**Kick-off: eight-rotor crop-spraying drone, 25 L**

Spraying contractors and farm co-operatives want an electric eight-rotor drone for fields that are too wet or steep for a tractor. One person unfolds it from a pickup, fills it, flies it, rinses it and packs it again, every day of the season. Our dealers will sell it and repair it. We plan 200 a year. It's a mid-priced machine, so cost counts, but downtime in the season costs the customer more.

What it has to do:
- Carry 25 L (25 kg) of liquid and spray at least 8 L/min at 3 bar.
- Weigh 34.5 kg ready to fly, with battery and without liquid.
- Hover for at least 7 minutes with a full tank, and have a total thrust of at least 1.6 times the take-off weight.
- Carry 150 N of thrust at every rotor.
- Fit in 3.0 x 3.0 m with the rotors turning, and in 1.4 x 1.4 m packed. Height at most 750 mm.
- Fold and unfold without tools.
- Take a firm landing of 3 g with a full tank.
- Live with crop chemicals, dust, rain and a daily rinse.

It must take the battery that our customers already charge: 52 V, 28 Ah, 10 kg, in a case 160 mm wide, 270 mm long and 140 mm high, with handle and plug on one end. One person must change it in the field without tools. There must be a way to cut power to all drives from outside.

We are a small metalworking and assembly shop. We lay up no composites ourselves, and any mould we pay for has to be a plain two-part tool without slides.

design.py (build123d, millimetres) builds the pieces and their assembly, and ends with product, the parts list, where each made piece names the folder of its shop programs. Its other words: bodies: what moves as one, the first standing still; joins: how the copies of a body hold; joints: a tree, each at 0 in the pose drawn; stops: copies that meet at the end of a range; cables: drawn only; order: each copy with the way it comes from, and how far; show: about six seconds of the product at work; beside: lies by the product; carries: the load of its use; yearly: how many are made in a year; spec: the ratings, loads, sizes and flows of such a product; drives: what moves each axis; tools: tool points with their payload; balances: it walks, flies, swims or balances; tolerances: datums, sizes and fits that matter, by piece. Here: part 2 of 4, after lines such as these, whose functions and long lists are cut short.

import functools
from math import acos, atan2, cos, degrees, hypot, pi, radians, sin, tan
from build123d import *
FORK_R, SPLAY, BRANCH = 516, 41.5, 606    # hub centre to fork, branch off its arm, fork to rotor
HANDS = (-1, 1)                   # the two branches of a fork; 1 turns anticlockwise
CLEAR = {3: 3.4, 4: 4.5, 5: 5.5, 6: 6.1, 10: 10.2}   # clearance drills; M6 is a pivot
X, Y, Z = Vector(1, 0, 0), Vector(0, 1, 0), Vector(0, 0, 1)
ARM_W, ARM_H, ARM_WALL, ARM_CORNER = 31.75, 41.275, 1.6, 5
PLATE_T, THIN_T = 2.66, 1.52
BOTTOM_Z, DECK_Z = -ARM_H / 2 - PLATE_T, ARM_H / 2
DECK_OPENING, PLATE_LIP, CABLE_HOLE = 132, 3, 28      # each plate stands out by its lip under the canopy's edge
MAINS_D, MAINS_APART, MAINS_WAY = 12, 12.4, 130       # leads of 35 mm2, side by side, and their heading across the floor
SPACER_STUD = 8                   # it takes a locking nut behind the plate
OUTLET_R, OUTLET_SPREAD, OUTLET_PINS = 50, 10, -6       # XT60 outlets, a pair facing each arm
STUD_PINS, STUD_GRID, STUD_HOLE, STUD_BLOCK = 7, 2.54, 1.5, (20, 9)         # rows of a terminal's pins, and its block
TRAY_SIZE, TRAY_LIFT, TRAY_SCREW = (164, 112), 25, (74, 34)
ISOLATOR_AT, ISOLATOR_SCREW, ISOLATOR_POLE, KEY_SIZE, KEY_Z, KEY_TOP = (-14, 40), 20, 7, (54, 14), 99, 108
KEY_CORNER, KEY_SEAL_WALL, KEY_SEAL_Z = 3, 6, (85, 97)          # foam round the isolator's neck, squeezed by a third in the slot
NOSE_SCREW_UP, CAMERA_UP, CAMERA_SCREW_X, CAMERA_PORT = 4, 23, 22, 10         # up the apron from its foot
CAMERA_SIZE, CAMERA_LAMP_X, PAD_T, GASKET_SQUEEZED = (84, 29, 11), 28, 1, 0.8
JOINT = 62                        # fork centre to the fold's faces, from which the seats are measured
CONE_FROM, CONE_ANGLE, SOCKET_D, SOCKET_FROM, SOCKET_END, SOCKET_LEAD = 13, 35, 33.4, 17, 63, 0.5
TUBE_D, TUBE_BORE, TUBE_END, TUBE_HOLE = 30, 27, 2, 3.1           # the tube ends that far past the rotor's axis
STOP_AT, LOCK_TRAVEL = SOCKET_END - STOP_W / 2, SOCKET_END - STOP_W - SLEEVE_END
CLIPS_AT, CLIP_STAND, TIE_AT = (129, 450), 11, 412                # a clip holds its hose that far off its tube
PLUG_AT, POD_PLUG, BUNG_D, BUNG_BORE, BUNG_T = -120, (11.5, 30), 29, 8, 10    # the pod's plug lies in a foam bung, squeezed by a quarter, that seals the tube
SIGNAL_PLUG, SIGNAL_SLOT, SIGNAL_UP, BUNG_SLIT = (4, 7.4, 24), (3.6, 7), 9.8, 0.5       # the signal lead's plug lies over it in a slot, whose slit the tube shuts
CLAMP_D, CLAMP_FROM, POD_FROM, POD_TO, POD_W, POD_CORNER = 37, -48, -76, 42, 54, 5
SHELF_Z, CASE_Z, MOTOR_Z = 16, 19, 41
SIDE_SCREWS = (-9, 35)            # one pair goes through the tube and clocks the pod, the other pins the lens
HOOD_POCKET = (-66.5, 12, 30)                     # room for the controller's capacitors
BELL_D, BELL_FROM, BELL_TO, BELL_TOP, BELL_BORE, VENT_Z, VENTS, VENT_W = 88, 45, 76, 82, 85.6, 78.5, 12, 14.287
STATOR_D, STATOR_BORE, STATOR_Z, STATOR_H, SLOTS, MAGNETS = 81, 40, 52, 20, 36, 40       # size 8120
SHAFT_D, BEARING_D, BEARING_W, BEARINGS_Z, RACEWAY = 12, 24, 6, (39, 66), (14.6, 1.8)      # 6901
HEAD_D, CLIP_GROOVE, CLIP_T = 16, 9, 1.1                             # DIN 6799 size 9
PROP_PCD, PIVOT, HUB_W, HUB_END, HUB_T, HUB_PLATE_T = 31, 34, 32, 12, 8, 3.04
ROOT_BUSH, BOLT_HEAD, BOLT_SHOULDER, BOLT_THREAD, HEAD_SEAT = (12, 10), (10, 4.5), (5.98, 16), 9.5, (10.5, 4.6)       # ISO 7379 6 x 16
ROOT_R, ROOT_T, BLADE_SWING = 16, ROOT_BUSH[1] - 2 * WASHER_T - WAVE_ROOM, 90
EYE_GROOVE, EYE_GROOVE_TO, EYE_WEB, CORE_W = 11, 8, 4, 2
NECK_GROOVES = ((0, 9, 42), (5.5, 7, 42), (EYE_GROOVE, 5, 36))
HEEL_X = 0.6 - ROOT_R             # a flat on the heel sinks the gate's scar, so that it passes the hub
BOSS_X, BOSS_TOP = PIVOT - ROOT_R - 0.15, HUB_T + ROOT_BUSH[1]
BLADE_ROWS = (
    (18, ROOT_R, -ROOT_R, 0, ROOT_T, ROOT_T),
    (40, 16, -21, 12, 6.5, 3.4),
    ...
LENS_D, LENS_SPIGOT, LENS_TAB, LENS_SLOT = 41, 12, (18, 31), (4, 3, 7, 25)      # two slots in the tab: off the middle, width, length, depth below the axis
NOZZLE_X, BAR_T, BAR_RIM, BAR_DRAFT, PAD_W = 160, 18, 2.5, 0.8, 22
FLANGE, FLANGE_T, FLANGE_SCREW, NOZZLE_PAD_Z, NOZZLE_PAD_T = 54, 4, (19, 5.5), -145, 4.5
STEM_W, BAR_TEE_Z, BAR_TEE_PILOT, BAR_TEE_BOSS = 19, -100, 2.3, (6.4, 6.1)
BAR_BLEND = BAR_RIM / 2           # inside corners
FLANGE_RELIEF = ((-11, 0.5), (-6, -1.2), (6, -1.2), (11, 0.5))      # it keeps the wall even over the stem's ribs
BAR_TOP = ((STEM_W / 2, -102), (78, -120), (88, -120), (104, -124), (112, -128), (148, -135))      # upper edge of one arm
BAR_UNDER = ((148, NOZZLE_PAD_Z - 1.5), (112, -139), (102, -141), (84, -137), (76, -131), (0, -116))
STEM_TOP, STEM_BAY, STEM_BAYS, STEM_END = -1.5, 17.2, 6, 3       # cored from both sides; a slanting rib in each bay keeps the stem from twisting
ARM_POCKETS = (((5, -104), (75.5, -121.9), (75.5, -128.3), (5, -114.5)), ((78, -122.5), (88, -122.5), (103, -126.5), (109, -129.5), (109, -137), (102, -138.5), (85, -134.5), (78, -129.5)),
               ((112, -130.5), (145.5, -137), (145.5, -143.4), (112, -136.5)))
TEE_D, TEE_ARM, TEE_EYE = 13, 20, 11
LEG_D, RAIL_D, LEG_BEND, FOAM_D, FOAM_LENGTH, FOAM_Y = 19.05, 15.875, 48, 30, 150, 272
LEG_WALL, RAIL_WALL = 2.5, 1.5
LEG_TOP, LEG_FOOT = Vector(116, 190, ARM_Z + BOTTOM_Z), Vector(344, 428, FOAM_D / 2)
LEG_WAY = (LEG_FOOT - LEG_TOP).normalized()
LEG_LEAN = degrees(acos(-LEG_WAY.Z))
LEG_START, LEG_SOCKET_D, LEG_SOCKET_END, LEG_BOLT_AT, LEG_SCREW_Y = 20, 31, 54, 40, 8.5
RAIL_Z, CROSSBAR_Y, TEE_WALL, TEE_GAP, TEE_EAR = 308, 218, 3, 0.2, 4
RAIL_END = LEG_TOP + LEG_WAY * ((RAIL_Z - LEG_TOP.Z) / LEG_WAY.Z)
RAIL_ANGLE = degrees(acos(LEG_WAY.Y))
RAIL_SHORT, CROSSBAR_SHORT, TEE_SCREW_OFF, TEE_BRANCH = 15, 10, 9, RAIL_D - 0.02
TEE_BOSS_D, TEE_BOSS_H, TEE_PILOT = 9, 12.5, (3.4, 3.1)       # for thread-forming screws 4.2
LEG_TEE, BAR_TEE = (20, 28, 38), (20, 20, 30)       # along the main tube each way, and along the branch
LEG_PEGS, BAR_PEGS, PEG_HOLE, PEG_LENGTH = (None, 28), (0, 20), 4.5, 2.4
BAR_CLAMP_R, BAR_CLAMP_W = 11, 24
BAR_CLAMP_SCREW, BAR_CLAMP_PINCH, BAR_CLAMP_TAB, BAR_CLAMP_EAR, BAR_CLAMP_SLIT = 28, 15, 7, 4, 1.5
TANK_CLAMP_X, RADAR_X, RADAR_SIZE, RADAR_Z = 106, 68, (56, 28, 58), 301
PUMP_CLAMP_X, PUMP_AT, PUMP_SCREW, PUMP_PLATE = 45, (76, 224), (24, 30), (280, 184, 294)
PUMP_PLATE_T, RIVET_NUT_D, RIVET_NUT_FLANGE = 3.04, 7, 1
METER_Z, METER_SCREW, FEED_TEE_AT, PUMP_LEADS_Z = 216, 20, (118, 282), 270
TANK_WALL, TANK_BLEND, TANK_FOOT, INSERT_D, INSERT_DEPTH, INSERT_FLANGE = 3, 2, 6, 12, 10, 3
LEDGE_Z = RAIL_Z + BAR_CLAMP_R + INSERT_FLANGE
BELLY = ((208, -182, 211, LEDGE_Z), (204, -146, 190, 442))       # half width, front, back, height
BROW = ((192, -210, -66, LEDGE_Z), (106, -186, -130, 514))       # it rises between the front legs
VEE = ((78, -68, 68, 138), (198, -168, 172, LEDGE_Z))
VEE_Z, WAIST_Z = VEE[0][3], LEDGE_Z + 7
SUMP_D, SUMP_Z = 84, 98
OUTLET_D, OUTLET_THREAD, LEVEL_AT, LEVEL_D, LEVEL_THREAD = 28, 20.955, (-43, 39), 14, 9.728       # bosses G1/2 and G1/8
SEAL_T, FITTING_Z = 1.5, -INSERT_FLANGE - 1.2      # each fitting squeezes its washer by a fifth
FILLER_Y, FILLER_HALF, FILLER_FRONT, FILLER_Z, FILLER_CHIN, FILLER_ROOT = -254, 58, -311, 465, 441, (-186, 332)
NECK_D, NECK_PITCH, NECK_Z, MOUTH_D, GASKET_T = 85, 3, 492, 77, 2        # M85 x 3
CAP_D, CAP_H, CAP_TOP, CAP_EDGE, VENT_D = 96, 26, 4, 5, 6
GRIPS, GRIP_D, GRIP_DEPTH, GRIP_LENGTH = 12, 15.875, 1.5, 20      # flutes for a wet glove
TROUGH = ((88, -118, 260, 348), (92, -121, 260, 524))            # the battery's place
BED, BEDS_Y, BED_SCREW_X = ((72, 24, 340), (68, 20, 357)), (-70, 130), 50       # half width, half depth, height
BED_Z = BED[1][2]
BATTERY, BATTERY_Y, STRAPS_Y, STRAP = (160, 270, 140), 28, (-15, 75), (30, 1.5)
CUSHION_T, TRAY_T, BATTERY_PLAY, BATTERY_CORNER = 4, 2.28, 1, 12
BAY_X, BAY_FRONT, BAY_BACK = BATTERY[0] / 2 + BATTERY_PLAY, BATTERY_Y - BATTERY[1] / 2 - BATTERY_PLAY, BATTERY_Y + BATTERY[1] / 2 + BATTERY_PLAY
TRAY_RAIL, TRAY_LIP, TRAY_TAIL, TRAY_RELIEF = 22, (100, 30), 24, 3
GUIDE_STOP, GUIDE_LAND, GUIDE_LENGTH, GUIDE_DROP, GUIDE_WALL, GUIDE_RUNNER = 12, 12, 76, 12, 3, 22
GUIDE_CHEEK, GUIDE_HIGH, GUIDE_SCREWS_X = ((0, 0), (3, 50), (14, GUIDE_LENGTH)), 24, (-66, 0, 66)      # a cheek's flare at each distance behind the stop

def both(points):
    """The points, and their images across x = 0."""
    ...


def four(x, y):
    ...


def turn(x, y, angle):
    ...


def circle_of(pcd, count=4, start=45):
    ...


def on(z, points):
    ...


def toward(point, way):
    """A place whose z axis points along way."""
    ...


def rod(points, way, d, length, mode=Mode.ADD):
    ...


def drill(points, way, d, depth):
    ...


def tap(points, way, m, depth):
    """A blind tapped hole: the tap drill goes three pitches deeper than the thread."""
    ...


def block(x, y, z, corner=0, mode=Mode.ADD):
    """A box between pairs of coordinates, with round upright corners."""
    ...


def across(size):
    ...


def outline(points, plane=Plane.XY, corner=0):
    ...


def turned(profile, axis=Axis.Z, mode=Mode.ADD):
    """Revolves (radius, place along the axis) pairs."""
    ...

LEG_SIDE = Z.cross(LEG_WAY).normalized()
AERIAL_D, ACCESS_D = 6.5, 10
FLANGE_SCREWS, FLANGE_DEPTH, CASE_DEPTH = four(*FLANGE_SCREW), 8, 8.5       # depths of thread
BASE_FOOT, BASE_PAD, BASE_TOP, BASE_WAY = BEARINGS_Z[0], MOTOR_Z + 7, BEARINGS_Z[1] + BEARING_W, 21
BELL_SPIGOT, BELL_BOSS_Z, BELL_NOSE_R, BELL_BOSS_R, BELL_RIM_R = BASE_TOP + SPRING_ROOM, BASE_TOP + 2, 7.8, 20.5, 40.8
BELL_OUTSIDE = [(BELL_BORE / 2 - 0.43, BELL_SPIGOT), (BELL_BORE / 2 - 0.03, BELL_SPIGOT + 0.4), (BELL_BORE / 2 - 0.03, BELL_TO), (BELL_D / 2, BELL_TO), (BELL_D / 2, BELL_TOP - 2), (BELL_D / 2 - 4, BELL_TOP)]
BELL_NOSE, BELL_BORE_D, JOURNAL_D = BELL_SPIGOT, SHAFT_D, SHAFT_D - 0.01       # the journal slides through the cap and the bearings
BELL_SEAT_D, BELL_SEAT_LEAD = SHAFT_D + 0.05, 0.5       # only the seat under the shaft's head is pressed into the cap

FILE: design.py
def make_bell_cap():
    """With its magnet ring and shaft it is balanced to 20 g mm, by epoxy in its recess."""
    with BuildPart() as cap:
        turned([(BELL_BORE_D / 2, BELL_NOSE), (BELL_NOSE_R, BELL_NOSE), (BELL_NOSE_R, BELL_BOSS_Z), (BELL_BOSS_R, BELL_BOSS_Z), (BELL_BOSS_R, VENT_Z), (BELL_RIM_R, VENT_Z),
                (BELL_RIM_R, BELL_SPIGOT), *BELL_OUTSIDE, (BELL_BORE_D / 2, BELL_TOP)])
        with Locations((0, 0, VENT_Z)), PolarLocations(BELL_RIM_R + 2, VENTS):
            Box(12, VENT_W, 10, align=(Align.CENTER, Align.CENTER, Align.MAX), mode=Mode.SUBTRACT)      # the lands between the vents are the cooling fan
        drill(on(BELL_TOP, circle_of(PROP_PCD)), -Z, 4, BELL_TOP - BELL_BOSS_Z)
    return cap.part


SHAFT_END, SHAFT_TOP, GROOVE_W = BASE_FOOT - 3.5, BELL_TOP + 3, CLIP_T + 0.05
MOTOR_SHAFT = [(JOURNAL_D / 2 - 0.6, SHAFT_END), (JOURNAL_D / 2, SHAFT_END + 0.6), (JOURNAL_D / 2, BELL_NOSE - BELL_SEAT_LEAD), (BELL_SEAT_D / 2, BELL_NOSE), (BELL_SEAT_D / 2, BELL_TOP),
               (HEAD_D / 2, BELL_TOP), (HEAD_D / 2, SHAFT_TOP - 0.6), (HEAD_D / 2 - 0.6, SHAFT_TOP)]


def make_motor_shaft():
    with BuildPart() as shaft:
        turned([(0, SHAFT_END), *MOTOR_SHAFT, (0, SHAFT_TOP)])
        turned([(CLIP_GROOVE / 2, BASE_FOOT - GROOVE_W), (SHAFT_D, BASE_FOOT - GROOVE_W), (SHAFT_D, BASE_FOOT), (CLIP_GROOVE / 2, BASE_FOOT)], mode=Mode.SUBTRACT)
    return shaft.part


PIVOTS, HUB_PILOT = both([(PIVOT, 0)]), HEAD_D + 0.1


def hub_plan():
    with BuildSketch(mode=Mode.PRIVATE) as plan:
        with BuildLine():
            end = CenterArc((PIVOT, 0), HUB_END, -75, 150)
            Polyline(end @ 1, (BOSS_X, HUB_W / 2), (0, HUB_W / 2), (0, -HUB_W / 2), (BOSS_X, -HUB_W / 2), end @ 0)
        make_face()
        mirror(about=Plane.YZ)
    return plan.sketch


def make_propeller_hub():
    with BuildPart() as hub:
        extrude(hub_plan(), HUB_T, dir=Z)
        block((-BOSS_X, BOSS_X), across(HUB_W), (HUB_T, BOSS_TOP))       # its ends stop the folded blades
        drill([(0, 0, 0)], Z, HUB_PILOT, BOSS_TOP)
        drill(on(0, circle_of(PROP_PCD)), Z, CLEAR[4], BOSS_TOP)
        drill(on(0, PIVOTS), Z, CLEAR[6], HUB_T)
        drill(on(0, PIVOTS), Z, *HEAD_SEAT)
    return hub.part


def make_hub_plate():
    with BuildPart() as plate:
        extrude(hub_plan(), HUB_PLATE_T, dir=Z)
        drill([(0, 0, 0)], Z, HUB_PILOT, HUB_PLATE_T)
        drill(on(0, circle_of(PROP_PCD)), Z, CLEAR[4], HUB_PLATE_T)
        drill(on(0, PIVOTS), Z, CLEAR[6], HUB_PLATE_T)
    return plate.part


def blade_line(row, hand, face):
    """Points from the leading to the trailing edge: face is 1 on the back, -1 on the pressure side, 0 on the mean line."""
    x, lead, trail, twist, thick, edge = row
    points = []
    for t in (0, 0.04, 0.12, 0.25, 0.4, 0.6, 0.8, 1):
        y = lead + (trail - lead) * t
        camber = 0.1 * (lead - trail) * t * (1 - t) * min(twist / 7, 1)
        half = edge / 2 + (thick - edge) / 2 * 2.6 * t ** 0.5 * (1 - t)
        points.append(Vector(x, hand * y, y * tan(radians(twist)) + camber + face * half))
    return points


def blade_curve(points):
    return Edge.make_spline(points, parameters=[0, 0.08, 0.18, 0.31, 0.45, 0.63, 0.81, 1])


def neck_cores():
    """They reach from the underside to the root's middle."""
    with BuildPart(mode=Mode.PRIVATE) as cores:
        with BuildSketch():
            for y, start, end in NECK_GROOVES:
                with Locations(*[((start + end) / 2, v) for v in {y, -y}]):
                    SlotOverall(end - start, CORE_W + 0.2)
        extrude(amount=-ROOT_T, taper=-1)
    return cores.part


def blade(hand):
    """Blades are weighed and paired to 0.1 g."""
    sections = []
    for row in BLADE_ROWS:
        back, face = blade_line(row, hand, 1), blade_line(row, hand, -1)
        sections.append(Wire([blade_curve(back), Edge.make_line(back[-1], face[-1]), blade_curve(face), Edge.make_line(face[0], back[0])]))
    with BuildPart() as piece:
        with BuildSketch():
            Circle(ROOT_R)
            Rectangle(BLADE_ROWS[0][0], 2 * ROOT_R, align=(Align.MIN, Align.CENTER))
            Circle(ROOT_BUSH[0] / 2 + 0.1, mode=Mode.SUBTRACT)
            split(bisect_by=Plane.YZ.offset(HEEL_X))
        extrude(amount=ROOT_T / 2, both=True)
        add(Solid.make_loft(sections))
        with BuildSketch(Plane.XY.offset(EYE_WEB / 2), Plane.XY.offset(-EYE_WEB / 2 - ROOT_T)):
            for radius, mode in ((EYE_GROOVE + CORE_W / 2, Mode.ADD), (EYE_GROOVE - CORE_W / 2, Mode.SUBTRACT)):
                SlotCenterPoint((ROOT_R, 0), (0, 0), 2 * radius, mode=mode)
            with Locations((EYE_GROOVE_TO, 0)):
                Rectangle(2 * ROOT_R, 2 * ROOT_R, align=(Align.MAX, Align.CENTER), mode=Mode.INTERSECT)
        extrude(amount=ROOT_T, mode=Mode.SUBTRACT)
        add(neck_cores(), mode=Mode.SUBTRACT)
    return piece.part


def make_blade_ccw():
    return blade(1)


def make_blade_cw():
    return blade(-1)


def lens_moulding():
    """Along z, which points out of the tube; its tab hangs toward -y."""
    r, spigot = LENS_D / 2, TUBE_D / 2 - 0.1
    with BuildPart(mode=Mode.PRIVATE) as lens:
        with BuildSketch(Plane.XZ):
            with BuildLine():
                Polyline((0, 17), (8, 17), (9, 13.5))
                ThreePointArc((9, 13.5), (15.5, 9.5), (18.5, 3))
                Polyline((18.5, 3), (r - 0.1, 3), (r, 0), (spigot, 0), (spigot - 0.15, -LENS_SPIGOT), (spigot - 1.9, -LENS_SPIGOT), (spigot - 2.3, 5.5))
                ThreePointArc((spigot - 2.3, 5.5), (10.5, 9.5), (6.8, 11.5))
                Polyline((6.8, 11.5), (6, 14.5), (0, 14.5), (0, 17))
            make_face()
        revolve(axis=Axis.Z)
        block(across(LENS_TAB[0]), (-LENS_TAB[1], -TUBE_D / 2 - 1), (0, 3), 4)
        with BuildSketch():
            with Locations(*both([(LENS_SLOT[0], -LENS_SLOT[3])])):
                SlotOverall(LENS_SLOT[2], LENS_SLOT[1], rotation=90)
        extrude(amount=3, mode=Mode.SUBTRACT)
    return lens.part


LENS_HOLE_Z = SIDE_SCREWS[1] - POD_TO


def make_lamp_lens():
    with BuildPart() as lens:
        add(lens_moulding())
        drill([(-TUBE_D, 0, LENS_HOLE_Z)], X, CLEAR[3], 2 * TUBE_D)
    return lens.part


# ================================================================ drop bar
BAR_OUTLINE = [(STEM_W / 2, -FLANGE_T + 1), *BAR_TOP, *BAR_UNDER[:-1]]
STEM_HALF, RIB_HALF = STEM_W / 2 - BAR_RIM, 1.4       # half the room between the rims, and half a rib's height


def stem_pocket(k):
    """The triangle between two ribs, or at an end between one rib and the rim."""
    side, z = (-1) ** k * STEM_HALF, STEM_TOP - k * STEM_BAY
    point = (-side * (1 - 2 * RIB_HALF / STEM_BAY), z)
    if 0 < k < STEM_BAYS:
        return [(side, z + STEM_BAY - RIB_HALF), point, (side, z - STEM_BAY + RIB_HALF)]
    inward = 1 if k else -1
    return [(side, z + inward * STEM_END), (point[0] + 2 * side * STEM_END / STEM_BAY, z + inward * STEM_END), (side, z + inward * (STEM_BAY - RIB_HALF))]


BAR_POCKETS = [stem_pocket(k) for k in range(STEM_BAYS + 1)]
BAR_POCKETS.append([(x, z - 108.7) for x, z in four(2.8, 4.7)])
BAR_POCKETS += [[(s * x, z) for x, z in pocket] for pocket in ARM_POCKETS for s in HANDS]


def inset(points, by):
    """A polygon with each side moved inward by so much."""
    corners = [Vector(*p) for p in points]
    hand = 1 if sum(a.cross(b).Z for a, b in zip(corners, [*corners[1:], corners[0]])) > 0 else -1
    inward = [Z.cross(b - a).normalized() * hand for a, b in zip(corners, [*corners[1:], corners[0]])]
    return [tuple(p + (m + n) * (by / (1 + m.dot(n))))[:2] for p, m, n in zip(corners, [inward[-1], *inward], inward)]


def drafted(points, depth, mode=Mode.ADD, start=0, sides=HANDS):
    """A prism to both sides of the plane y = 0, or to one, drafted for a mould that parts there."""
    narrow = inset(points, abs(depth) * tan(radians(BAR_DRAFT)))
    for side in sides:
        loft([outline(points, Plane.XZ.offset(side * start)), outline(narrow, Plane.XZ.offset(side * (start + depth)))], ruled=True, mode=mode)


def bar_pocket(points):
    """The room of one pocket toward -y, round in its corners and along its floor. It leaves the boss for the tee's screw standing."""
    with BuildPart(mode=Mode.PRIVATE) as pocket:
        drafted(points, -(BAR_T - BAR_RIM) / 2, start=BAR_T / 2, sides=[1])
        with Locations(toward((0, 0, BAR_TEE_Z), -Y)):
            Cone(BAR_TEE_BOSS[0] / 2, BAR_TEE_BOSS[1] / 2, BAR_T / 2, align=(Align.CENTER, Align.CENTER, Align.MIN), mode=Mode.SUBTRACT)
    room = pocket.solids().sort_by(SortBy.VOLUME)[-1]
    return room.fillet(BAR_BLEND, room.edges() - room.edges().group_by(Axis.Y)[0])


BAR_ROOTS = both([(STEM_W / 2, -FLANGE_T), BAR_TOP[0], (BAR_TOP[-1][0], NOZZLE_PAD_Z + NOZZLE_PAD_T)])       # of the stem, the arms and the nozzles' pads


def drop_bar_moulding():
    with BuildPart(mode=Mode.PRIVATE) as bar:
        drafted([*BAR_OUTLINE, BAR_UNDER[-1], *[(-x, z) for x, z in BAR_OUTLINE[::-1]]], BAR_T / 2)
        drafted([(x, z) for x, z in zip((-FLANGE / 2, FLANGE / 2, FLANGE / 2, -FLANGE / 2), (0, 0, -FLANGE_T, -FLANGE_T))], PAD_W / 2)
        for s in HANDS:
            inner, outer = s * (BAR_TOP[-1][0] - 2), s * (NOZZLE_X + 10)
            drafted([(inner, NOZZLE_PAD_Z), (outer, NOZZLE_PAD_Z), (outer, NOZZLE_PAD_Z + NOZZLE_PAD_T), (inner, NOZZLE_PAD_Z + NOZZLE_PAD_T)], PAD_W / 2)
        fillet([bar.edges().sort_by_distance((x, s * BAR_T / 4, z))[0] for x, z in BAR_ROOTS for s in HANDS], BAR_BLEND)
        drafted(FLANGE_RELIEF, -PAD_W / 2, Mode.SUBTRACT, PAD_W / 2)
        pockets = [bar_pocket(points) for points in BAR_POCKETS]
        add(pockets + [pocket.mirror(Plane.XZ) for pocket in pockets], mode=Mode.SUBTRACT)
        drill([(0, BAR_T / 2, BAR_TEE_Z)], -Y, BAR_TEE_PILOT, BAR_T)
    return bar.part


def make_drop_bar():
    with BuildPart() as bar:
        add(drop_bar_moulding())
        drill(on(1, FLANGE_SCREWS), -Z, CLEAR[4], FLANGE_T + 2)
        drill(on(NOZZLE_PAD_Z - 1, both([(NOZZLE_X, 0)])), Z, CLEAR[10], NOZZLE_PAD_T + 2)
    return bar.part


# ================================================================ landing gear
def leg_point(point, sx, sy):
    return Vector(sx * point.X, sy * point.Y, point.Z)


LEG_PATH = [leg_point(p, 1, sy) - Vector(LEG_FOOT.X, 0, LEG_FOOT.Z) for p, sy in ((LEG_TOP + LEG_WAY * LEG_START, -1), (LEG_FOOT, -1), (LEG_FOOT, 1), (LEG_TOP + LEG_WAY * LEG_START, 1))]
LEG_HOLES = [(end + leg_point(LEG_WAY, 1, sy) * (LEG_BOLT_AT - LEG_START), leg_point(LEG_SIDE, 1, sy)) for end, sy in ((LEG_PATH[0], -1), (LEG_PATH[-1], 1))]
FRAME_NORMAL = LEG_WAY.cross(Y).normalized()


def make_leg_frame():
    """Two legs and their skid in one length of tube, bent soft and then aged; about the middle of the right skid."""
    with BuildPart() as frame:
        with BuildLine() as path:
            FilletPolyline(*LEG_PATH, radius=LEG_BEND)
        with BuildSketch(Plane(LEG_PATH[0], z_dir=LEG_PATH[1] - LEG_PATH[0])):
            Circle(LEG_D / 2)
            Circle(LEG_D / 2 - LEG_WALL, mode=Mode.SUBTRACT)
        sweep(path=path.line)
        for at, way in LEG_HOLES:
            drill([at - way * LEG_D], way, CLEAR[4], 2 * LEG_D)
    return frame.part


SOCKET_FACE = Plane((0, 0, 0), x_dir=Y, z_dir=(sin(radians(LEG_LEAN)), 0, -cos(radians(LEG_LEAN))))      # it lies on the bottom plate
LEG_SOCKET = [(LEG_SOCKET_D / 2, -11), (LEG_SOCKET_D / 2, 22), (12.7, 30), (12.7, LEG_SOCKET_END - 1), (11.7, LEG_SOCKET_END)]
LEG_BORE, LEG_SCREW_DEPTH = 19.2, 10.5
LEG_SEAT = [(LEG_BORE / 2 + SOCKET_LEAD, LEG_SOCKET_END), (LEG_BORE / 2, LEG_SOCKET_END - SOCKET_LEAD), (LEG_BORE / 2, LEG_START)]


def make_leg_socket():
    with BuildPart() as socket:
        turned([(0, LEG_SOCKET[0][1]), *LEG_SOCKET, *LEG_SEAT, (0, LEG_START)])
        split(bisect_by=SOCKET_FACE, keep=Keep.BOTTOM)
        drill([(0, -LEG_D, LEG_BOLT_AT)], Y, CLEAR[4], 2 * LEG_D)
        tap([(0, s * LEG_SCREW_Y, 0) for s in HANDS], -SOCKET_FACE.z_dir, 5, LEG_SCREW_DEPTH)
    return socket.part


def tube(d, bore, length):
    with BuildPart() as piece:
        Cylinder(d / 2, length)
        Hole(bore / 2)
    return piece.part


RAIL_LENGTH, CROSSBAR_LENGTH = round(2 * (RAIL_END.Y - RAIL_SHORT)), round(2 * (RAIL_END.X - CROSSBAR_SHORT))


RAIL_HOLES = [(Y * s * y, way) for s in HANDS for y, way in ((RAIL_END.Y - LEG_PEGS[1], FRAME_NORMAL), (CROSSBAR_Y - BAR_PEGS[0], Z))]
CROSSBAR_HOLES = [(X * s * (RAIL_END.X - BAR_PEGS[1]), Z) for s in HANDS]


def pegged_tube(along, length, holes):
    with BuildPart() as piece:
        rod([along * -length / 2], along, RAIL_D, length)
        drill([along * -length / 2], along, RAIL_D - 2 * RAIL_WALL, length)
        for at, way in holes:
            drill([at - way * RAIL_D], way, PEG_HOLE, 2 * RAIL_D)
    return piece.part


def make_rail():
    return pegged_tube(Y, RAIL_LENGTH, RAIL_HOLES)


def make_crossbar():
    return pegged_tube(X, CROSSBAR_LENGTH, CROSSBAR_HOLES)


def make_skid_sleeve():
    return tube(FOAM_D, LEG_D, FOAM_LENGTH)


def tee_screws(main_d, angle):
    """The screws of a split tee whose main tube lies along x and whose branch leaves at that angle: one each side of the branch, one behind."""
    clear, off = main_d / 2 + TEE_SCREW_OFF, RAIL_D / 2 + TEE_SCREW_OFF
    along = (clear + off * cos(radians(angle))) / sin(radians(angle))
    return [turn(along, off, angle), turn(along, -off, angle), (0, -clear)]


def tee_pins(screws, bosses):
    """The room of the screws' holes: tapered pilots in the body, clearance in the cap."""
    return [Solid.make_cone(TEE_PILOT[0] / 2, TEE_PILOT[1] / 2, TEE_GAP + TEE_BOSS_H, Plane((*at, 0))) if bosses else Solid.make_cylinder(CLEAR[4] / 2, TEE_GAP + TEE_EAR, Plane((*at, 0))) for at in screws]


def tee_half(main_d, angle, back, ahead, reach, pegs, bosses=False):
    """One half of a split tee, above its parting at z = TEE_GAP: the cap, or the body with its screw bosses."""
    way, screws = Vector(*turn(1, 0, angle)), tee_screws(main_d, angle)
    with BuildPart() as half:
        rod([(-back - 1, 0, 0)], X, main_d + 2 * TEE_WALL, back + ahead + 2)
        rod([(0, 0, 0)], way, RAIL_D + 2 * TEE_WALL - 0.4, reach + 1)
        for at, out in ((X * -back, -X), (X * ahead, X), (way * reach, way)):
            with Locations(toward(at, out + Z * 0.02)):
                Box(26, 26, 2, align=(Align.CENTER, Align.CENTER, Align.MIN), mode=Mode.SUBTRACT)       # draft on the ends
        for screw in screws:
            with BuildSketch():
                SlotCenterPoint(Vector(*screw) / 2, screw, 11)
            extrude(amount=TEE_GAP + TEE_EAR, taper=1)
        if bosses:
            with Locations(*screws):
                Cone(TEE_BOSS_D / 2, TEE_BOSS_D / 2 - 0.2, TEE_GAP + TEE_BOSS_H, align=(Align.CENTER, Align.CENTER, Align.MIN))
        drill([(-back - 3, 0, 0)], X, main_d, back + ahead + 6)
        drill([(0, 0, 0)], way, TEE_BRANCH, reach + 3)
        split(bisect_by=Plane.XY.offset(TEE_GAP))
        rod([along * peg + Z * (d / 2 - PEG_LENGTH) for along, peg, d in zip((X, way), pegs, (main_d, RAIL_D)) if peg is not None], Z, PEG_HOLE - 0.2, PEG_LENGTH + 1)
        add(tee_pins(screws, bosses), mode=Mode.SUBTRACT)
    return half.part


def make_leg_tee_cap():
    return tee_half(LEG_D, RAIL_ANGLE, *LEG_TEE, LEG_PEGS)


def make_leg_tee_body():
    with BuildPart() as half:
        add(mirror(tee_half(LEG_D, RAIL_ANGLE, *LEG_TEE, LEG_PEGS, bosses=True), Plane.YZ, mode=Mode.PRIVATE))
    return half.part


def make_bar_tee_cap():
    return tee_half(RAIL_D, 90, *BAR_TEE, BAR_PEGS)


def make_bar_tee_body():
    return tee_half(RAIL_D, 90, *BAR_TEE, BAR_PEGS, bosses=True)


TAB_UNDER, TAB_END = BAR_CLAMP_R - BAR_CLAMP_TAB, BAR_CLAMP_SCREW + 7
EAR_UNDER, EAR_END = TAB_UNDER - BAR_CLAMP_SLIT - BAR_CLAMP_EAR, BAR_CLAMP_PINCH + 5


def bar_clamp_section():
    """A tab along y carries what is mounted; the pinch screw draws the short ear up to it."""
    with BuildSketch(Plane.YZ, mode=Mode.PRIVATE) as section:
        Circle(BAR_CLAMP_R)
        Polygon((0, EAR_UNDER), (EAR_END, EAR_UNDER), (EAR_END, TAB_UNDER), (TAB_END, TAB_UNDER), (TAB_END, BAR_CLAMP_R), (0, BAR_CLAMP_R), align=None)
        Circle(RAIL_D / 2, mode=Mode.SUBTRACT)
    return section.sketch


def make_bar_clamp():
    with BuildPart() as clamp:
        extrude(bar_clamp_section(), BAR_CLAMP_W / 2, both=True)
        block(across(BAR_CLAMP_W), (0, TAB_END), (TAB_UNDER - BAR_CLAMP_SLIT, TAB_UNDER), mode=Mode.SUBTRACT)
        drill([(0, BAR_CLAMP_PINCH, EAR_UNDER)], Z, CLEAR[4], BAR_CLAMP_EAR)
        drill([(0, BAR_CLAMP_PINCH, TAB_UNDER)], Z, 4, BAR_CLAMP_TAB)
        drill([(0, BAR_CLAMP_SCREW, TAB_UNDER)], Z, CLEAR[5], BAR_CLAMP_TAB)
    return clamp.part


PUMP_SCREWS = [(s * PUMP_AT[0] + x, PUMP_AT[1] + z) for s in HANDS for x, z in four(*PUMP_SCREW)]
METER_SCREWS = [(0, METER_Z + s * METER_SCREW) for s in HANDS]
PUMP_HANGERS = both([(PUMP_CLAMP_X, RAIL_Z - BAR_CLAMP_SCREW)])


def make_pump_plate():
    """Lying flat: its y is the height above the floor."""
    with BuildPart() as plate:
        block(across(PUMP_PLATE[0]), PUMP_PLATE[1:], (0, PUMP_PLATE_T), 12)
        drill(on(0, PUMP_SCREWS), Z, CLEAR[4], PUMP_PLATE_T)
        drill(on(0, PUMP_HANGERS), Z, RIVET_NUT_D, PUMP_PLATE_T)
        drill(on(0, METER_SCREWS + both([FEED_TEE_AT])), Z, 3, PUMP_PLATE_T)
        drill(on(0, both([PUMP_AT])), Z, 40, PUMP_PLATE_T)
        drill([(0, PUMP_LEADS_Z, 0)], Z, CABLE_HOLE, PUMP_PLATE_T)
    return plate.part


# ================================================================ tank
TANK_INSERTS = on(LEDGE_Z, four(TANK_CLAMP_X, CROSSBAR_Y - BAR_CLAMP_SCREW))
BED_INSERTS = on(BED_Z, both([(BED_SCREW_X, y) for y in BEDS_Y]))


def tapered(rows, corner, top=0, foot=0):
    """A box through rows of (half width, front, back, height), with round corners and a round top or foot."""
    with BuildPart(mode=Mode.PRIVATE) as piece:
        for half, front, back, z in rows:
            with BuildSketch(Plane.XY.offset(z)):
                with Locations((0, (front + back) / 2)):
                    RectangleRounded(2 * half, back - front, corner)
        loft(ruled=True)
        for radius, end in ((top, -1), (foot, 0)):
            if radius:
                fillet(piece.edges().group_by(Axis.Z)[end], radius)
    return piece.part


def blended(body, other, radius, mode=Mode.ADD):
    """One solid with another added or taken away, rounded where they meet."""
    whole = body + other if mode == Mode.ADD else body - other
    return whole.fillet(radius, new_edges(body, other, combined=whole))


def within(rows, w, low, high):
    """Two rows of a tapered box, raised by low and high along its sides, with each side moved in by w."""
    slopes = [(b - a) / (rows[1][3] - rows[0][3]) for a, b in zip(*rows)]
    return [(*[v + slope * rise + inward * w * hypot(1, slope) for v, slope, inward in zip(row, slopes, (-1, 1, -1))], row[3] + rise) for row, rise in zip(rows, (low, high))]


@functools.cache
def tank_body(w=0.0):
    """The tank as a solid: its outside, or with w the room inside a wall so thick."""
    with BuildPart(mode=Mode.PRIVATE) as filler:
        chin = w * 0.42
        extrude(outline([(FILLER_FRONT + 1 + w, FILLER_Z - w), (FILLER_FRONT + w, FILLER_CHIN + chin), (FILLER_ROOT[0] + w, FILLER_ROOT[1] + chin), (-160 - w, FILLER_ROOT[1] + chin), (-160 - w, FILLER_Z - w)],
                        Plane.YZ), FILLER_HALF - w, both=True)
        fillet(filler.edges(), 9 - w)
    with BuildPart(mode=Mode.PRIVATE) as sump:
        turned([(0, SUMP_Z + w), (SUMP_D / 2 - 3 - w, SUMP_Z + w), (SUMP_D / 2 - w, VEE_Z + 4 + w), (0, VEE_Z + 4 + w)])
        fillet(sump.edges().group_by(Axis.Z)[0], 10 - w)
    blend = TANK_BLEND + w
    shell = blended(tapered(within(BELLY, w, w, -w), 30 - w, 14 - w), tapered(within(BROW, w, w, -w), 24 - w, 12 - w), 9 + w)
    shell = shell.fillet(TANK_FOOT - w, shell.edges().group_by(Axis.Z)[0])
    for other in (tapered(within(VEE, w, w, w + 1), 32 - w, foot=10 - w), filler.part, sump.part):
        shell = blended(shell, other, blend)
    tank = blended(shell, tapered(within(TROUGH, -w, -w, 0), 12 + w, foot=6 + w), 6 - w, Mode.SUBTRACT)
    for y in BEDS_Y:
        tank = blended(tank, tapered(within([(half, y - deep, y + deep, z) for half, deep, z in BED], w, 0, -w), 14 - w, 6 - w), blend)
    with BuildPart(mode=Mode.PRIVATE) as socket:       # blind, so that no mount pierces the wall
        Cone(INSERT_D / 2 + 0.4 + w, INSERT_D / 2 + 0.1 + w, INSERT_DEPTH + 1.5 + w, align=(Align.CENTER, Align.CENTER, Align.MIN))
        fillet(socket.edges().group_by(Axis.Z)[-1], 0.5 + w)
    for points, way in ((TANK_INSERTS, Z), (BED_INSERTS, -Z)):
        for p in points:
            hollow = toward(Vector(p) - way, way) * socket.part
            tank = blended(tank, hollow, w - 0.5, Mode.SUBTRACT) if w else tank - hollow
    return tank

def make_tank():
    with BuildPart() as tank:
        add(tank_body())
        add(tank_body(TANK_WALL), mode=Mode.SUBTRACT)
        drill([(0, FILLER_Y, FILLER_Z)], -Z, MOUTH_D, 6)
        drill([(0, 0, SUMP_Z)], Z, OUTLET_D, 6)
        drill([(*LEVEL_AT, VEE_Z)], Z, LEVEL_D, 6)
    return tank.part


NECK_H, NECK_BORE, NECK_SPIGOT, NECK_THREAD_END = NECK_Z - FILLER_Z, 69.85, MOUTH_D / 2 - 0.15, 9
FILLER_NECK = [(NECK_SPIGOT - 0.5, -4), (NECK_SPIGOT, -3.5), (NECK_SPIGOT, 0), (44, 0), (44, 3), (NECK_D / 2, 3), (NECK_D / 2, NECK_H - 1.8), (NECK_D / 2 - 1.8, NECK_H)]


def make_filler_neck():
    with BuildPart() as neck:
        turned([(NECK_BORE / 2, FILLER_NECK[0][1]), *FILLER_NECK, (NECK_BORE / 2, NECK_H)])
    return neck.part


CAP_RIM, CAP_THREAD, GRIP_PLACES = CAP_TOP - CAP_H, (-18, -6), circle_of(CAP_D + GRIP_D - 2 * GRIP_DEPTH, GRIPS, 0)


def make_tank_cap():
    with BuildPart() as cap:
        turned([(VENT_D / 2, 0), (NECK_D / 2, 0), (NECK_D / 2, CAP_RIM), (CAP_D / 2, CAP_RIM), (CAP_D / 2, CAP_TOP), (VENT_D / 2, CAP_TOP)])
        fillet(cap.edges().group_by(Axis.Z)[-1].sort_by(SortBy.LENGTH)[-1], CAP_EDGE)
        drill(on(CAP_TOP, GRIP_PLACES), -Z, GRIP_D, GRIP_LENGTH)
    return cap.part


def make_cap_gasket():
    return tube(NECK_D - 0.4, NECK_D - 14, GASKET_T)


TRAY_WINDOWS, GUIDE_SCREWS = [BATTERY_Y + v for v in (-85, 0, 85)], [(x, BAY_BACK + GUIDE_LAND / 2) for x in GUIDE_SCREWS_X]
RAIL_ENDS = [BAY_FRONT + BATTERY_CORNER, *[y + s * (STRAP[0] / 2 + TRAY_RELIEF) for y in STRAPS_Y for s in HANDS], BAY_BACK - TRAY_RELIEF]
RAIL_SPANS = list(zip(RAIL_ENDS[::2], RAIL_ENDS[1::2]))       # the straps lie in the gaps between them
FLOOR_X, FLOOR_FRONT = BAY_X - TRAY_T, BAY_FRONT + TRAY_T     # where the bends begin


def tray_floor():
    with BuildSketch(mode=Mode.PRIVATE) as floor:
        add(outline([(-FLOOR_X, FLOOR_FRONT), (FLOOR_X, FLOOR_FRONT), (FLOOR_X, BAY_BACK + TRAY_TAIL), (-FLOOR_X, BAY_BACK + TRAY_TAIL)], corner=6))
        with Locations(*[(0, y) for y in TRAY_WINDOWS]):
            RectangleRounded(64, 60, 10, mode=Mode.SUBTRACT)
        for points, d in (([p[:2] for p in BED_INSERTS], CLEAR[5]), (GUIDE_SCREWS, CLEAR[4])):
            with Locations(*points):
                Circle(d / 2, mode=Mode.SUBTRACT)
    return floor.sketch


def flange(start, out, length, high):
    """Bent up from the tray's floor: it leaves toward out, and lies to the right of that from the start."""
    with BuildSketch(Plane(start, x_dir=out, z_dir=out.cross(Z)), mode=Mode.PRIVATE) as section:
        with BuildLine():
            RadiusArc((0, 0), (2 * TRAY_T, 2 * TRAY_T), -2 * TRAY_T)
            Polyline((2 * TRAY_T, 2 * TRAY_T), (2 * TRAY_T, high), (TRAY_T, high), (TRAY_T, 2 * TRAY_T))
            RadiusArc((TRAY_T, 2 * TRAY_T), (0, TRAY_T), TRAY_T)
            Line((0, TRAY_T), (0, 0))
        make_face()
    extrude(section.sketch, length, dir=out.cross(Z))


def make_battery_tray():
    with BuildPart() as tray:
        extrude(tray_floor(), TRAY_T)
        for front, back in RAIL_SPANS:
            flange((FLOOR_X, back, 0), X, back - front, TRAY_RAIL)
            flange((-FLOOR_X, front, 0), -X, back - front, TRAY_RAIL)
        flange((TRAY_LIP[0] / 2, FLOOR_FRONT, 0), -Y, *TRAY_LIP)
    return tray.part


def make_battery_guide():
    """It lies on the tray's tail, with its stop at y = 0."""
    tip = GUIDE_WALL - GUIDE_DROP
    ramp = [(0, 0), (TRAY_TAIL + 1, 0), (GUIDE_LENGTH, -GUIDE_DROP), (GUIDE_LENGTH, tip), (GUIDE_LAND, GUIDE_STOP), (0, GUIDE_STOP)]
    inner = [(BAY_X + flare, y) for flare, y in GUIDE_CHEEK]
    outer = [(x + GUIDE_WALL, y) for x, y in inner]
    with BuildPart() as guide:
        extrude(outline([*inner, *outer[::-1]]), GUIDE_HIGH, both=True)
        extrude(outline([*ramp[:3], (GUIDE_LENGTH, GUIDE_HIGH), (0, GUIDE_HIGH)], Plane.YZ), outer[-1][0], mode=Mode.INTERSECT)
        extrude(outline(ramp, Plane.YZ), outer[-1][0])
        extrude(outline([(0, 0), *outer, (BAY_X - GUIDE_RUNNER, GUIDE_LENGTH), (BAY_X - GUIDE_RUNNER, GUIDE_LAND), (0, GUIDE_LAND)]), GUIDE_HIGH, both=True, mode=Mode.INTERSECT)
        mirror(about=Plane.YZ)
        drill([(x, y - BAY_BACK, 0) for x, y in GUIDE_SCREWS], Z, TEE_PILOT[0], GUIDE_STOP - 2)
    return guide.part


def make_battery_pad():
    with BuildPart() as pad:
        block(across(BATTERY[0] - 4), across(BATTERY[1] - 4), (0, CUSHION_T), 8)
        drill([(x, y - BATTERY_Y, 0) for x, y, _ in BED_INSERTS], Z, 12, CUSHION_T)
    return pad.part


# ================================================================ bought parts
def hex_socket(z, across_flats, depth):
    with BuildSketch(Plane.XY.offset(z), mode=Mode.PRIVATE) as socket:
        RegularPolygon(across_flats / 2, 6, major_radius=False)
    extrude(socket.sketch, -depth, mode=Mode.SUBTRACT)


@functools.cache
def make_screw(standard, m, length):
    r = m / 2
    head, key = {
        "ISO4762": lambda k={3: 2.75, 4: 3.5, 5: 4.25}.get(m): ([(r, 0), (k, 0), (k, 0.9 * m), (k - 0.1 * m, m)], {3: 2.5, 4: 3, 5: 4}[m]),
        "ISO7380": lambda: ([(r, 0), (0.95 * m, 0), (0.95 * m, 0.08 * m), (0.86 * m, 0.22 * m), (0.39 * m, 0.55 * m)], {3: 2, 4: 2.5, 5: 3}[m]),
        "TAPPING": lambda: ([(r, 0), (0.95 * m, 0), (0.95 * m, 0.48 * m), (0.62 * m, 0.83 * m)], 0.7 * m),
    }[standard]()
    with BuildPart() as screw:
        turned([(0, -length), (0.78 * r, -length), (r, 0.24 * r - length), *head, (0, head[-1][1])])
        hex_socket(head[-1][1], key, 0.35 * m)
    return screw.part


def hexagon(flats, high):
    with BuildSketch(mode=Mode.PRIVATE) as plan:
        RegularPolygon(flats / 2, 6, major_radius=False)
    extrude(plan.sketch, high)


def make_blade_bolt():
    """A shoulder screw with an M5 end."""
    (head, high), (shoulder, plain) = BOLT_HEAD, BOLT_SHOULDER
    with BuildPart() as bolt:
        turned([(0, -plain - BOLT_THREAD), (2, -plain - BOLT_THREAD), (2.5, 0.5 - plain - BOLT_THREAD), (2.5, -plain), (shoulder / 2, -plain), (shoulder / 2, 0), (head / 2, 0), (head / 2, high), (0, high)])
        hex_socket(high, 3, 2.5)
    return bolt.part


def make_blade_nut():
    with BuildPart() as nut:
        hexagon(8, 4.6)
        turned([(0, 0), (5.9, 0), (5.9, 1), (3.8, 2), (3.6, 6.2), (0, 6.2)])
        drill([(0, 0, 0)], Z, 5, 6.2)
    return nut.part


def make_dowel(d, length):
    with BuildPart() as dowel:
        rod([(0, 0, 0)], Z, d, length)
        chamfer(dowel.edges().filter_by(GeomType.CIRCLE), d / 10)
    return dowel.part


@functools.cache
def make_nut(m):
    flats, body, high = {3: (5.5, 2.4, 4), 4: (7, 3.2, 5), 10: (14, 4, 5)}[m]
    with BuildPart() as nut:
        hexagon(flats, body)
        rod([(0, 0, body)], Z, 0.9 * flats, high - body)
        drill([(0, 0, 0)], Z, m, high)
    return nut.part


def ring(d, bore, z0, z1):
    with BuildPart() as piece:
        rod([(0, 0, z0)], Z, d, z1 - z0)
        if bore:
            drill([(0, 0, z0)], Z, bore, z1 - z0)
    return piece.part


def make_standoff(length):
    """Hexagon spacer, M3 stud below and M3 thread above."""
    with BuildPart() as spacer:
        hexagon(5.5, length)
        rod([(0, 0, 0)], -Z, 3, SPACER_STUD)
        drill([(0, 0, length)], -Z, 3, 5.5)
    return spacer.part


def make_o_ring(bore, cord):
    with BuildPart() as seal:
        Torus((bore + cord) / 2, cord / 2)
    return seal.part


def make_wave_spring(d, bore, strip, high, wave):
    """Waved strip, drawn at its free height."""
    line = [(x, (high - strip) * (1 + cos(2 * pi * x / wave)) / 2) for x in [wave * k / 8 for k in range(-8, 9)]]
    with BuildPart() as spring:
        with BuildSketch(Plane.XZ):
            with BuildLine():
                under, over = [Spline(*[(x, z + lift) for x, z in line]) for lift in (0, strip)]
                Line(under @ 0, over @ 0)
                Line(under @ 1, over @ 1)
            make_face()
        extrude(amount=wave, both=True)
        add(ring(d, bore, -1, high + 1), mode=Mode.INTERSECT)
    return spring.part


def make_shaft_clip():
    with BuildPart() as clip:
        rod([(0, 0, 0)], Z, 18.5, CLIP_T)
        drill([(0, 0, 0)], Z, CLIP_GROOVE, CLIP_T)
        block((0, 10), across(7.6), (0, CLIP_T), mode=Mode.SUBTRACT)
    return clip.part


def make_bearing_outer_ring():
    with BuildPart() as outer:
        turned([(10.2, 0), (BEARING_D / 2, 0), (BEARING_D / 2, BEARING_W), (10.2, BEARING_W), (10.2, BEARING_W - 0.3), (7.95, BEARING_W - 0.3), (7.95, 0.3), (10.2, 0.3)])
        add(ring(17, RACEWAY[0] + 0.1, RACEWAY[1] + 0.05, BEARING_W - RACEWAY[1] - 0.05))
    return outer.part


def make_bearing_inner_ring():
    with BuildPart() as inner:
        add(ring(15.8, SHAFT_D, 0, BEARING_W))
        add(ring(17, *RACEWAY, BEARING_W - RACEWAY[1]), mode=Mode.SUBTRACT)
    return inner.part


def make_stator():
    with BuildPart() as stator:
        rod([(0, 0, 0)], Z, 56, STATOR_H)
        with Locations((0, 0, STATOR_H / 2)), PolarLocations(STATOR_D / 4 + 13.5, SLOTS):
            Box(STATOR_D / 2 - 27.1, 4.4, STATOR_H + 4)       # wound teeth
        drill([(0, 0, 0)], Z, STATOR_BORE, STATOR_H)
    return stator.part


def make_magnet_ring():
    with BuildPart() as rotor:
        rod([(0, 0, BELL_FROM)], Z, BELL_D, BELL_TO - BELL_FROM)
        drill([(0, 0, BELL_FROM)], Z, BELL_BORE, BELL_TO - BELL_FROM)
        with Locations((0, 0, STATOR_Z + STATOR_H / 2)), PolarLocations(STATOR_D / 2 + 1.6, MAGNETS):
            Box(2.2, 5.4, STATOR_H)
    return rotor.part


ESC_END, ESC_H = 30, 7        # it is bonded over the cable window, which it seals; its leads are potted in


def make_speed_controller():
    with BuildPart() as esc:
        block((POD_FROM + 5, ESC_END), across(34), (CASE_Z, CASE_Z + ESC_H), 3)
        rod([(HOOD_POCKET[0], y, CASE_Z + ESC_H) for y in (-7, 7)], Z, 8, 18)
    return esc.part


def make_pod_plug():
    """Plug and socket, mated, along z; a flat keys them."""
    d, length = POD_PLUG
    with BuildPart() as plug:
        rod([(0, 0, (BUNG_T - length) / 2)], Z, d, length)
        block((d / 2 - 1, d), across(d), (BUNG_T + 1, length), mode=Mode.SUBTRACT)
    return plug.part


def make_signal_plug():
    """Plug and socket, mated, along z; a rib keys them."""
    thick, wide, length = SIGNAL_PLUG
    with BuildPart() as plug:
        with Locations((-SIGNAL_UP, 0, BUNG_T / 2)):
            Box(thick, wide, length)
        block((-SIGNAL_UP - thick / 2 - 0.6, -SIGNAL_UP), across(wide / 4), (BUNG_T + 1, (BUNG_T + length) / 2))
    return plug.part


def make_branch_tube():
    """Along x, measured from the fork's centre; the holes at both ends are drilled in one setting."""
    start, length = JOINT + SOCKET_FROM, BRANCH + TUBE_END - JOINT - SOCKET_FROM
    with BuildPart() as branch:
        rod([(start, 0, 0)], X, TUBE_D, length)
        drill([(start, 0, 0)], X, TUBE_BORE, length)
        drill([(x, -TUBE_D, 0) for x in (JOINT + STOP_AT, BRANCH + SIDE_SCREWS[0])], Y, TUBE_HOLE, 2 * TUBE_D)
    return branch.part


def make_lamp_module():
    with BuildPart() as lamp:
        rod([(0, 0, -LENS_SPIGOT - 1.6)], Z, 28.5, 1.6)
        rod([(0, 0, -LENS_SPIGOT)], Z, 14, 7)
    return lamp.part


def make_hose_clip(d):
    """For a tube along x; the eye hangs toward -z."""
    drop = d / 2 + CLIP_STAND
    with BuildPart() as clip:
        rod([(-2.5, 0, 0)], X, d + 3.4, 5)
        rod([(-2.5, 0, -drop)], X, 12, 5)
        block(across(5), across(6), (-drop, 0))
        drill([(-2.5, 0, 0)], X, d, 5)
        drill([(-2.5, 0, -drop)], X, 8.6, 5)
    return clip.part


def make_cable_tie():
    """Round the arm and the hose under it."""
    w, h = ARM_W / 2, ARM_H / 2
    with BuildPart() as tie:
        for grow, mode in ((1.3, Mode.ADD), (0, Mode.SUBTRACT)):
            with BuildSketch(Plane.YZ):
                RectangleRounded(2 * (w + grow), 2 * (h + grow), ARM_CORNER + grow)
                with Locations((0, -h - 2)):
                    RectangleRounded(13 + 2 * grow, 21 + 2 * grow, 5 + grow)
            extrude(amount=2.4, both=True, mode=mode)
    return tie.part


def make_hose_tee(run_d=8):
    """It lies on z = 0, the run along x, the branch along y, the fixing eye at the origin."""
    r = TEE_D / 2
    with BuildPart() as tee:
        rod([(-TEE_ARM, TEE_EYE, r)], X, TEE_D - 0.4, 2 * TEE_ARM)
        rod([(0, TEE_EYE, r)], Y, TEE_D - 1, TEE_ARM)
        block(across(8), (-4, TEE_EYE - 3), (0, TEE_D), 2)
        drill([(-TEE_ARM, TEE_EYE, r)], X, run_d + 0.2, 2 * TEE_ARM)
        drill([(0, TEE_EYE, r)], Y, 8.1, TEE_ARM)
        drill([(0, 0, 0)], Z, 3.2, TEE_D)
    return tee.part


NOZZLE_DROP, NOZZLE_THREAD, NOZZLE_STUD, NOZZLE_TOP = 44, 16, 10.5, 14


def make_nozzle_body():
    """It hangs from z = 0; the anti-drip valve points along x."""
    with BuildPart() as body:
        turned([(0, NOZZLE_TOP), (4.4, NOZZLE_TOP), (4.4, NOZZLE_STUD), (5, NOZZLE_STUD), (5, 0), (9, 0), (9, -9), (7.5, -11), (7.5, -30), (9.5, -32), (9.5, -36), (NOZZLE_THREAD / 2, -36), (NOZZLE_THREAD / 2, -NOZZLE_DROP), (0, -NOZZLE_DROP)])
        rod([(0, 0, -21)], X, 13, 12)
        rod([(11, 0, -21)], X, 23, 11)
        rod([(22, 0, -21)], X, 12, 8)
        drill([(0, 0, NOZZLE_TOP)], -Z, 6.2, NOZZLE_TOP + NOZZLE_DROP)
    return body.part


def make_nozzle_cap():
    with BuildPart() as cap:
        turned([(0, 0), (3, 0), (NOZZLE_THREAD / 2, 0), (NOZZLE_THREAD / 2, 7.5), (14.5, 7.5), (14.5, -3), (11, -8), (5, -8), (4, -12), (0, -12)])
        block(across(34), across(3), (-2, 7))
        rod(on(-2, circle_of(28, 10, 0)), Z, 2.6, 9)       # ribs for the fingers
        drill([(0, 0, 0)], Z, NOZZLE_THREAD, 8)
        drill([(0, 0, 0)], -Z, 4, 8)
        drill([(0, 0, 0)], -Z, 1.2, 12)
        block(across(1), across(10), (-12, -10), mode=Mode.SUBTRACT)
    return cap.part


SOCKET, SOCKET_PITCH = (6, 5, 3), 8        # width, height and stand-out of a signal socket with its plug


def sockets(size, counts):
    """Rows of places along a unit's +x, +y, -x and -y faces, anticlockwise; z points out of each."""
    return [[Rot(0, 0, 90 * side) * Plane((size[side % 2] / 2, SOCKET_PITCH * (k - (count - 1) / 2), size[2] / 2), x_dir=Y, z_dir=X).location for k in range(count)] for side, count in enumerate(counts)]


def module(size, counts=()):
    """A sealed electronic unit standing on z = 0, with a keyed socket for each of its leads."""
    w, h = SOCKET[0] / 2, SOCKET[1] / 2
    with BuildPart() as unit:
        block(across(size[0]), across(size[1]), (0, size[2]), 4)
        chamfer(unit.edges().group_by(Axis.Z)[-1], 1.2)
        for row in sockets(size, counts):
            for place in row:
                extrude(outline([(-w, -h), (w, -h), (w, h - 1.2), (w - 1.2, h), (-w, h)], Plane(place)), SOCKET[2])
    return unit.part


# Size, and sockets on each face
CONTROLLER, BUS_HUB, RADIO = ((72, 46, 18), (4, 1, 5, 3)), ((62, 44, 15), (1, 6, 0, 2)), ((74, 48, 20), (1, 0, 1, 3))
POWER_MODULE, LOGGER = ((30, 54, 13), (0, 1, 2, 2)), ((30, 54, 13), (0, 0, 0, 1))
CONTROLLER_Y, DAMPER_T, DECK_UNITS_AT = -12, 3, (106, 128)
PUCK_AT, ISOLATOR = -58, (58, 24, 26)


def make_radio():
    high = RADIO[0][2]
    with BuildPart() as radio:
        add(module(*RADIO))
        drill([(0, 0, high)], -Z, 34, 5)
        rod([(0, 0, high - 5)], Z, 13, 4.5)
        with Locations((0, 0, high - 3)), PolarLocations(10.5, 7):
            Box(10, 4, 1, rotation=(30, 0, 0))      # its fan
    return radio.part


def make_satellite_receiver():
    with BuildPart() as puck:
        turned([(0, 0), (17, 0), (31, 5), (31, 13), (14, 19), (0, 19)])
        fillet(puck.edges().filter_by(GeomType.CIRCLE).sort_by(Axis.Z)[-2:], 6)
    return puck.part


def make_aerial():
    with BuildPart() as aerial:
        turned([(0, PLATE_T + 3), (AERIAL_D / 2 - 0.1, PLATE_T + 3), (AERIAL_D / 2 - 0.1, 0), (5.5, 0), (5.5, -12), (4, -14), (3.4, -58), (0, -58)])
    return aerial.part


ISOLATOR_Z, KEY_BLADE = DECK_Z + PLATE_T + TRAY_LIFT + THIN_T, (20, 5, 16)


def make_isolator_socket():
    """Its neck stands through the canopy; the key goes into a blind pocket, in which nothing is live."""
    top = KEY_Z - ISOLATOR_Z
    with BuildPart() as socket:
        block(across(ISOLATOR[0]), across(ISOLATOR[1]), (0, ISOLATOR[2]), 3)
        block(across(KEY_SIZE[0]), across(KEY_SIZE[1]), (ISOLATOR[2], top), KEY_CORNER)
        drill(on(0, both([(ISOLATOR_SCREW, 0)])), Z, 3, 8)
        block(across(KEY_BLADE[0]), across(KEY_BLADE[1]), (top - KEY_BLADE[2] - 1, top), 1, Mode.SUBTRACT)
    return socket.part


def make_isolator_key():
    high = KEY_TOP - KEY_Z
    with BuildPart() as key:
        block(across(KEY_SIZE[0]), across(KEY_SIZE[1]), (0, high), KEY_CORNER)
        block(across(KEY_BLADE[0]), across(KEY_BLADE[1]), (-KEY_BLADE[2], 0), 1)
        drill([(0, -KEY_SIZE[1], high + 34)], Y, 80, 2 * KEY_SIZE[1])
    return key.part


def make_outlet(width, length, high, minus):
    """A socket on the board with its keyed plug; the leads leave along x. The bevels mark the minus pole, on that side of y."""
    section = [(-width / 2, 0), (width / 2 - 2, 0), (width / 2, 2), (width / 2, high - 2), (width / 2 - 2, high), (-width / 2, high)]
    with BuildPart() as outlet:
        extrude(outline([(minus * y, z) for y, z in section], Plane.YZ.offset(OUTLET_PINS - 2)), length + 2)
    return outlet.part


def make_battery_terminal():
    side, high = STUD_BLOCK
    with BuildPart() as terminal:
        block(across(side), across(side), (0, high), 1)
        rod([(0, 0, high)], Z, 14, 6)
    return terminal.part


def make_terminal_boot():
    """It covers block, screw and lug, and is open toward y for the lead."""
    side, high = STUD_BLOCK[0], STUD_BLOCK[1] + 6
    with BuildPart() as boot:
        block(across(side + 2), across(side + 2), (0, high + 1), 2)
        block(across(side), across(side), (0, high), 1, Mode.SUBTRACT)
        block(across(MAINS_D), (0, side), (high - MAINS_D, high + 1), mode=Mode.SUBTRACT)
    return boot.part


def make_grommet(hole, wall, ways=None):
    """Slit, to go round its leads; those of the hub are then closed with sealant. Ways are (place, bore) in a solid one."""
    with BuildPart() as grommet:
        r, lip = hole / 2, hole / 20
        turned([(0, -1.5), (r + lip, -1.5), (r + lip, 0), (r, 0), (r, wall), (r + lip, wall), (r + lip, wall + 1.5), (0, wall + 1.5)])
        for place, bore in ways or [((0, 0), hole - 4)]:
            drill([(*place, -1.5)], Z, bore, wall + 3)
    return grommet.part


MAINS_WAYS = [(turn(0, MAINS_APART / 2, MAINS_WAY), MAINS_D), (turn(0, -MAINS_APART / 2, MAINS_WAY), MAINS_D), (turn(-9, 0, MAINS_WAY), 3)]       # plus, minus, data


def make_camera():
    with BuildPart() as camera:
        with BuildSketch():
            SlotOverall(*CAMERA_SIZE[:2])
        extrude(amount=CAMERA_SIZE[2])
        fillet(camera.edges().group_by(Axis.Z)[-1], 2.5)
        drill(on(CAMERA_SIZE[2], [(0, 0), *both([(CAMERA_LAMP_X, 0)])]), -Z, 15, 2)
        drill(on(0, both([(CAMERA_SCREW_X, 0)])), Z, 3, 6.5)
    return camera.part


RADAR_SCREWS = four(RADAR_SIZE[0] / 2 - 7, RADAR_SIZE[2] / 2 - 7)


def make_radar():
    w, d, h = RADAR_SIZE
    with BuildPart() as radar:
        block(across(w), (-d, 0), across(h))
        fillet(radar.edges(), 4)
        with BuildSketch(Plane.XZ.offset(d - 8)):       # the seam of its cover
            Rectangle(w + 2, h + 2)
            RectangleRounded(w - 1, h - 1, 3.5, mode=Mode.SUBTRACT)
        extrude(amount=0.8, mode=Mode.SUBTRACT)
        drill([(x, -d, z) for x, z in RADAR_SCREWS], Y, 4.5, 1.5)
        rod([(-2, -d / 2, h / 2)], Z, 11, 9)
        rod([(-2, -d / 2, h / 2)], Z, 7, 17)
        drill([(0, 0, RAIL_Z - BAR_CLAMP_SCREW - RADAR_Z)], -Y, 5, 11)
    return radar.part


def make_radar_screw():
    """The head of a cover screw, in its counterbore."""
    with BuildPart() as head:
        rod([(0, 0, 0)], Z, 4.2, 1.3)
        hex_socket(1.3, 1.5, 0.9)
    return head.part


PUMP_AXIS, PUMP_PORT = 27, (67, 13)


def make_pump():
    """It stands on z = 0 by its foot; motor toward -x, head toward x."""
    with BuildPart() as pump:
        block(across(62), across(76), (0, 8), 6)
        rod([(-60, 0, PUMP_AXIS)], X, 46, 70)
        block((8, 56), across(52), (2, 52), 6)
        rod([(56, s * PUMP_PORT[1], PUMP_AXIS) for s in HANDS], X, 15, PUMP_PORT[0] - 56)
        drill([(-54, 0, PUMP_AXIS)], X, 30, 80)
        drill([(-60, 0, PUMP_AXIS)], X, 6.05, 90)
        drill(on(0, four(*PUMP_SCREW)), Z, 4, 8)
    return pump.part


def make_pump_rotor():
    with BuildPart() as rotor:
        rod([(-57.8, 0, 0)], X, 6, 87.6)
        rod([(-50, 0, 0)], X, 28, 36)
        rod([(12, 1.5, 0)], X, 18, 9)       # the eccentric that works the diaphragm
    return rotor.part


def make_flow_meter():
    with BuildPart() as meter:
        block(across(44), across(54), (0, 4), 5)
        block(across(44), across(30), (4, 28), 4)
        rod([(-32, y, 14) for y in (-7.5, 7.5)], X, 12, 64)
        drill([(0, s * METER_SCREW, 0) for s in HANDS], Z, CLEAR[3], 4)
    return meter.part


OUTLET_Z = FITTING_Z - 11


def make_tank_boss(hole, thread_d):
    """Spin-welded by its flange, which lies under z = 0."""
    with BuildPart() as boss:
        turned([(thread_d / 2, 7), (hole / 2, 7), (hole / 2, 0), (hole / 2 + 4, 0), (hole / 2 + 4, -INSERT_FLANGE), (thread_d / 2, -INSERT_FLANGE)])
    return boss.part


def make_strainer():
    """With the tee that feeds both pumps."""
    r = OUTLET_THREAD / 2
    with BuildPart() as outlet:
        turned([(0, 22), (8, 22), (8.5, 7), (r, 7), (r, FITTING_Z), (15, FITTING_Z), (15, FITTING_Z - 2.5), (10, FITTING_Z - 2.5), (10, OUTLET_Z - 8.5), (0, OUTLET_Z - 8.5)])
        rod([(-38, 0, OUTLET_Z)], X, 16, 76)
        drill([(-38, 0, OUTLET_Z)], X, 12.2, 76)
        drill([(0, 0, OUTLET_Z)], Z, 12, 40)
    return outlet.part


def make_level_switch():
    r = LEVEL_THREAD / 2
    with BuildPart() as switch:
        turned([(0, FITTING_Z - 8), (8, FITTING_Z - 8), (8, FITTING_Z), (r, FITTING_Z), (r, 7), (4, 7), (3.5, 34), (0, 34)])
    return switch.part


def make_tank_insert():
    """It stands in a blind socket of the tank; its flange lies on z = 0, is welded all round and spreads the load."""
    with BuildPart() as insert:
        turned([(0, -INSERT_DEPTH), (INSERT_D / 2, -INSERT_DEPTH), (INSERT_D / 2, 0), (10, 0), (10, INSERT_FLANGE), (2.5, INSERT_FLANGE), (2.5, -8), (0, -8)])
    return insert.part
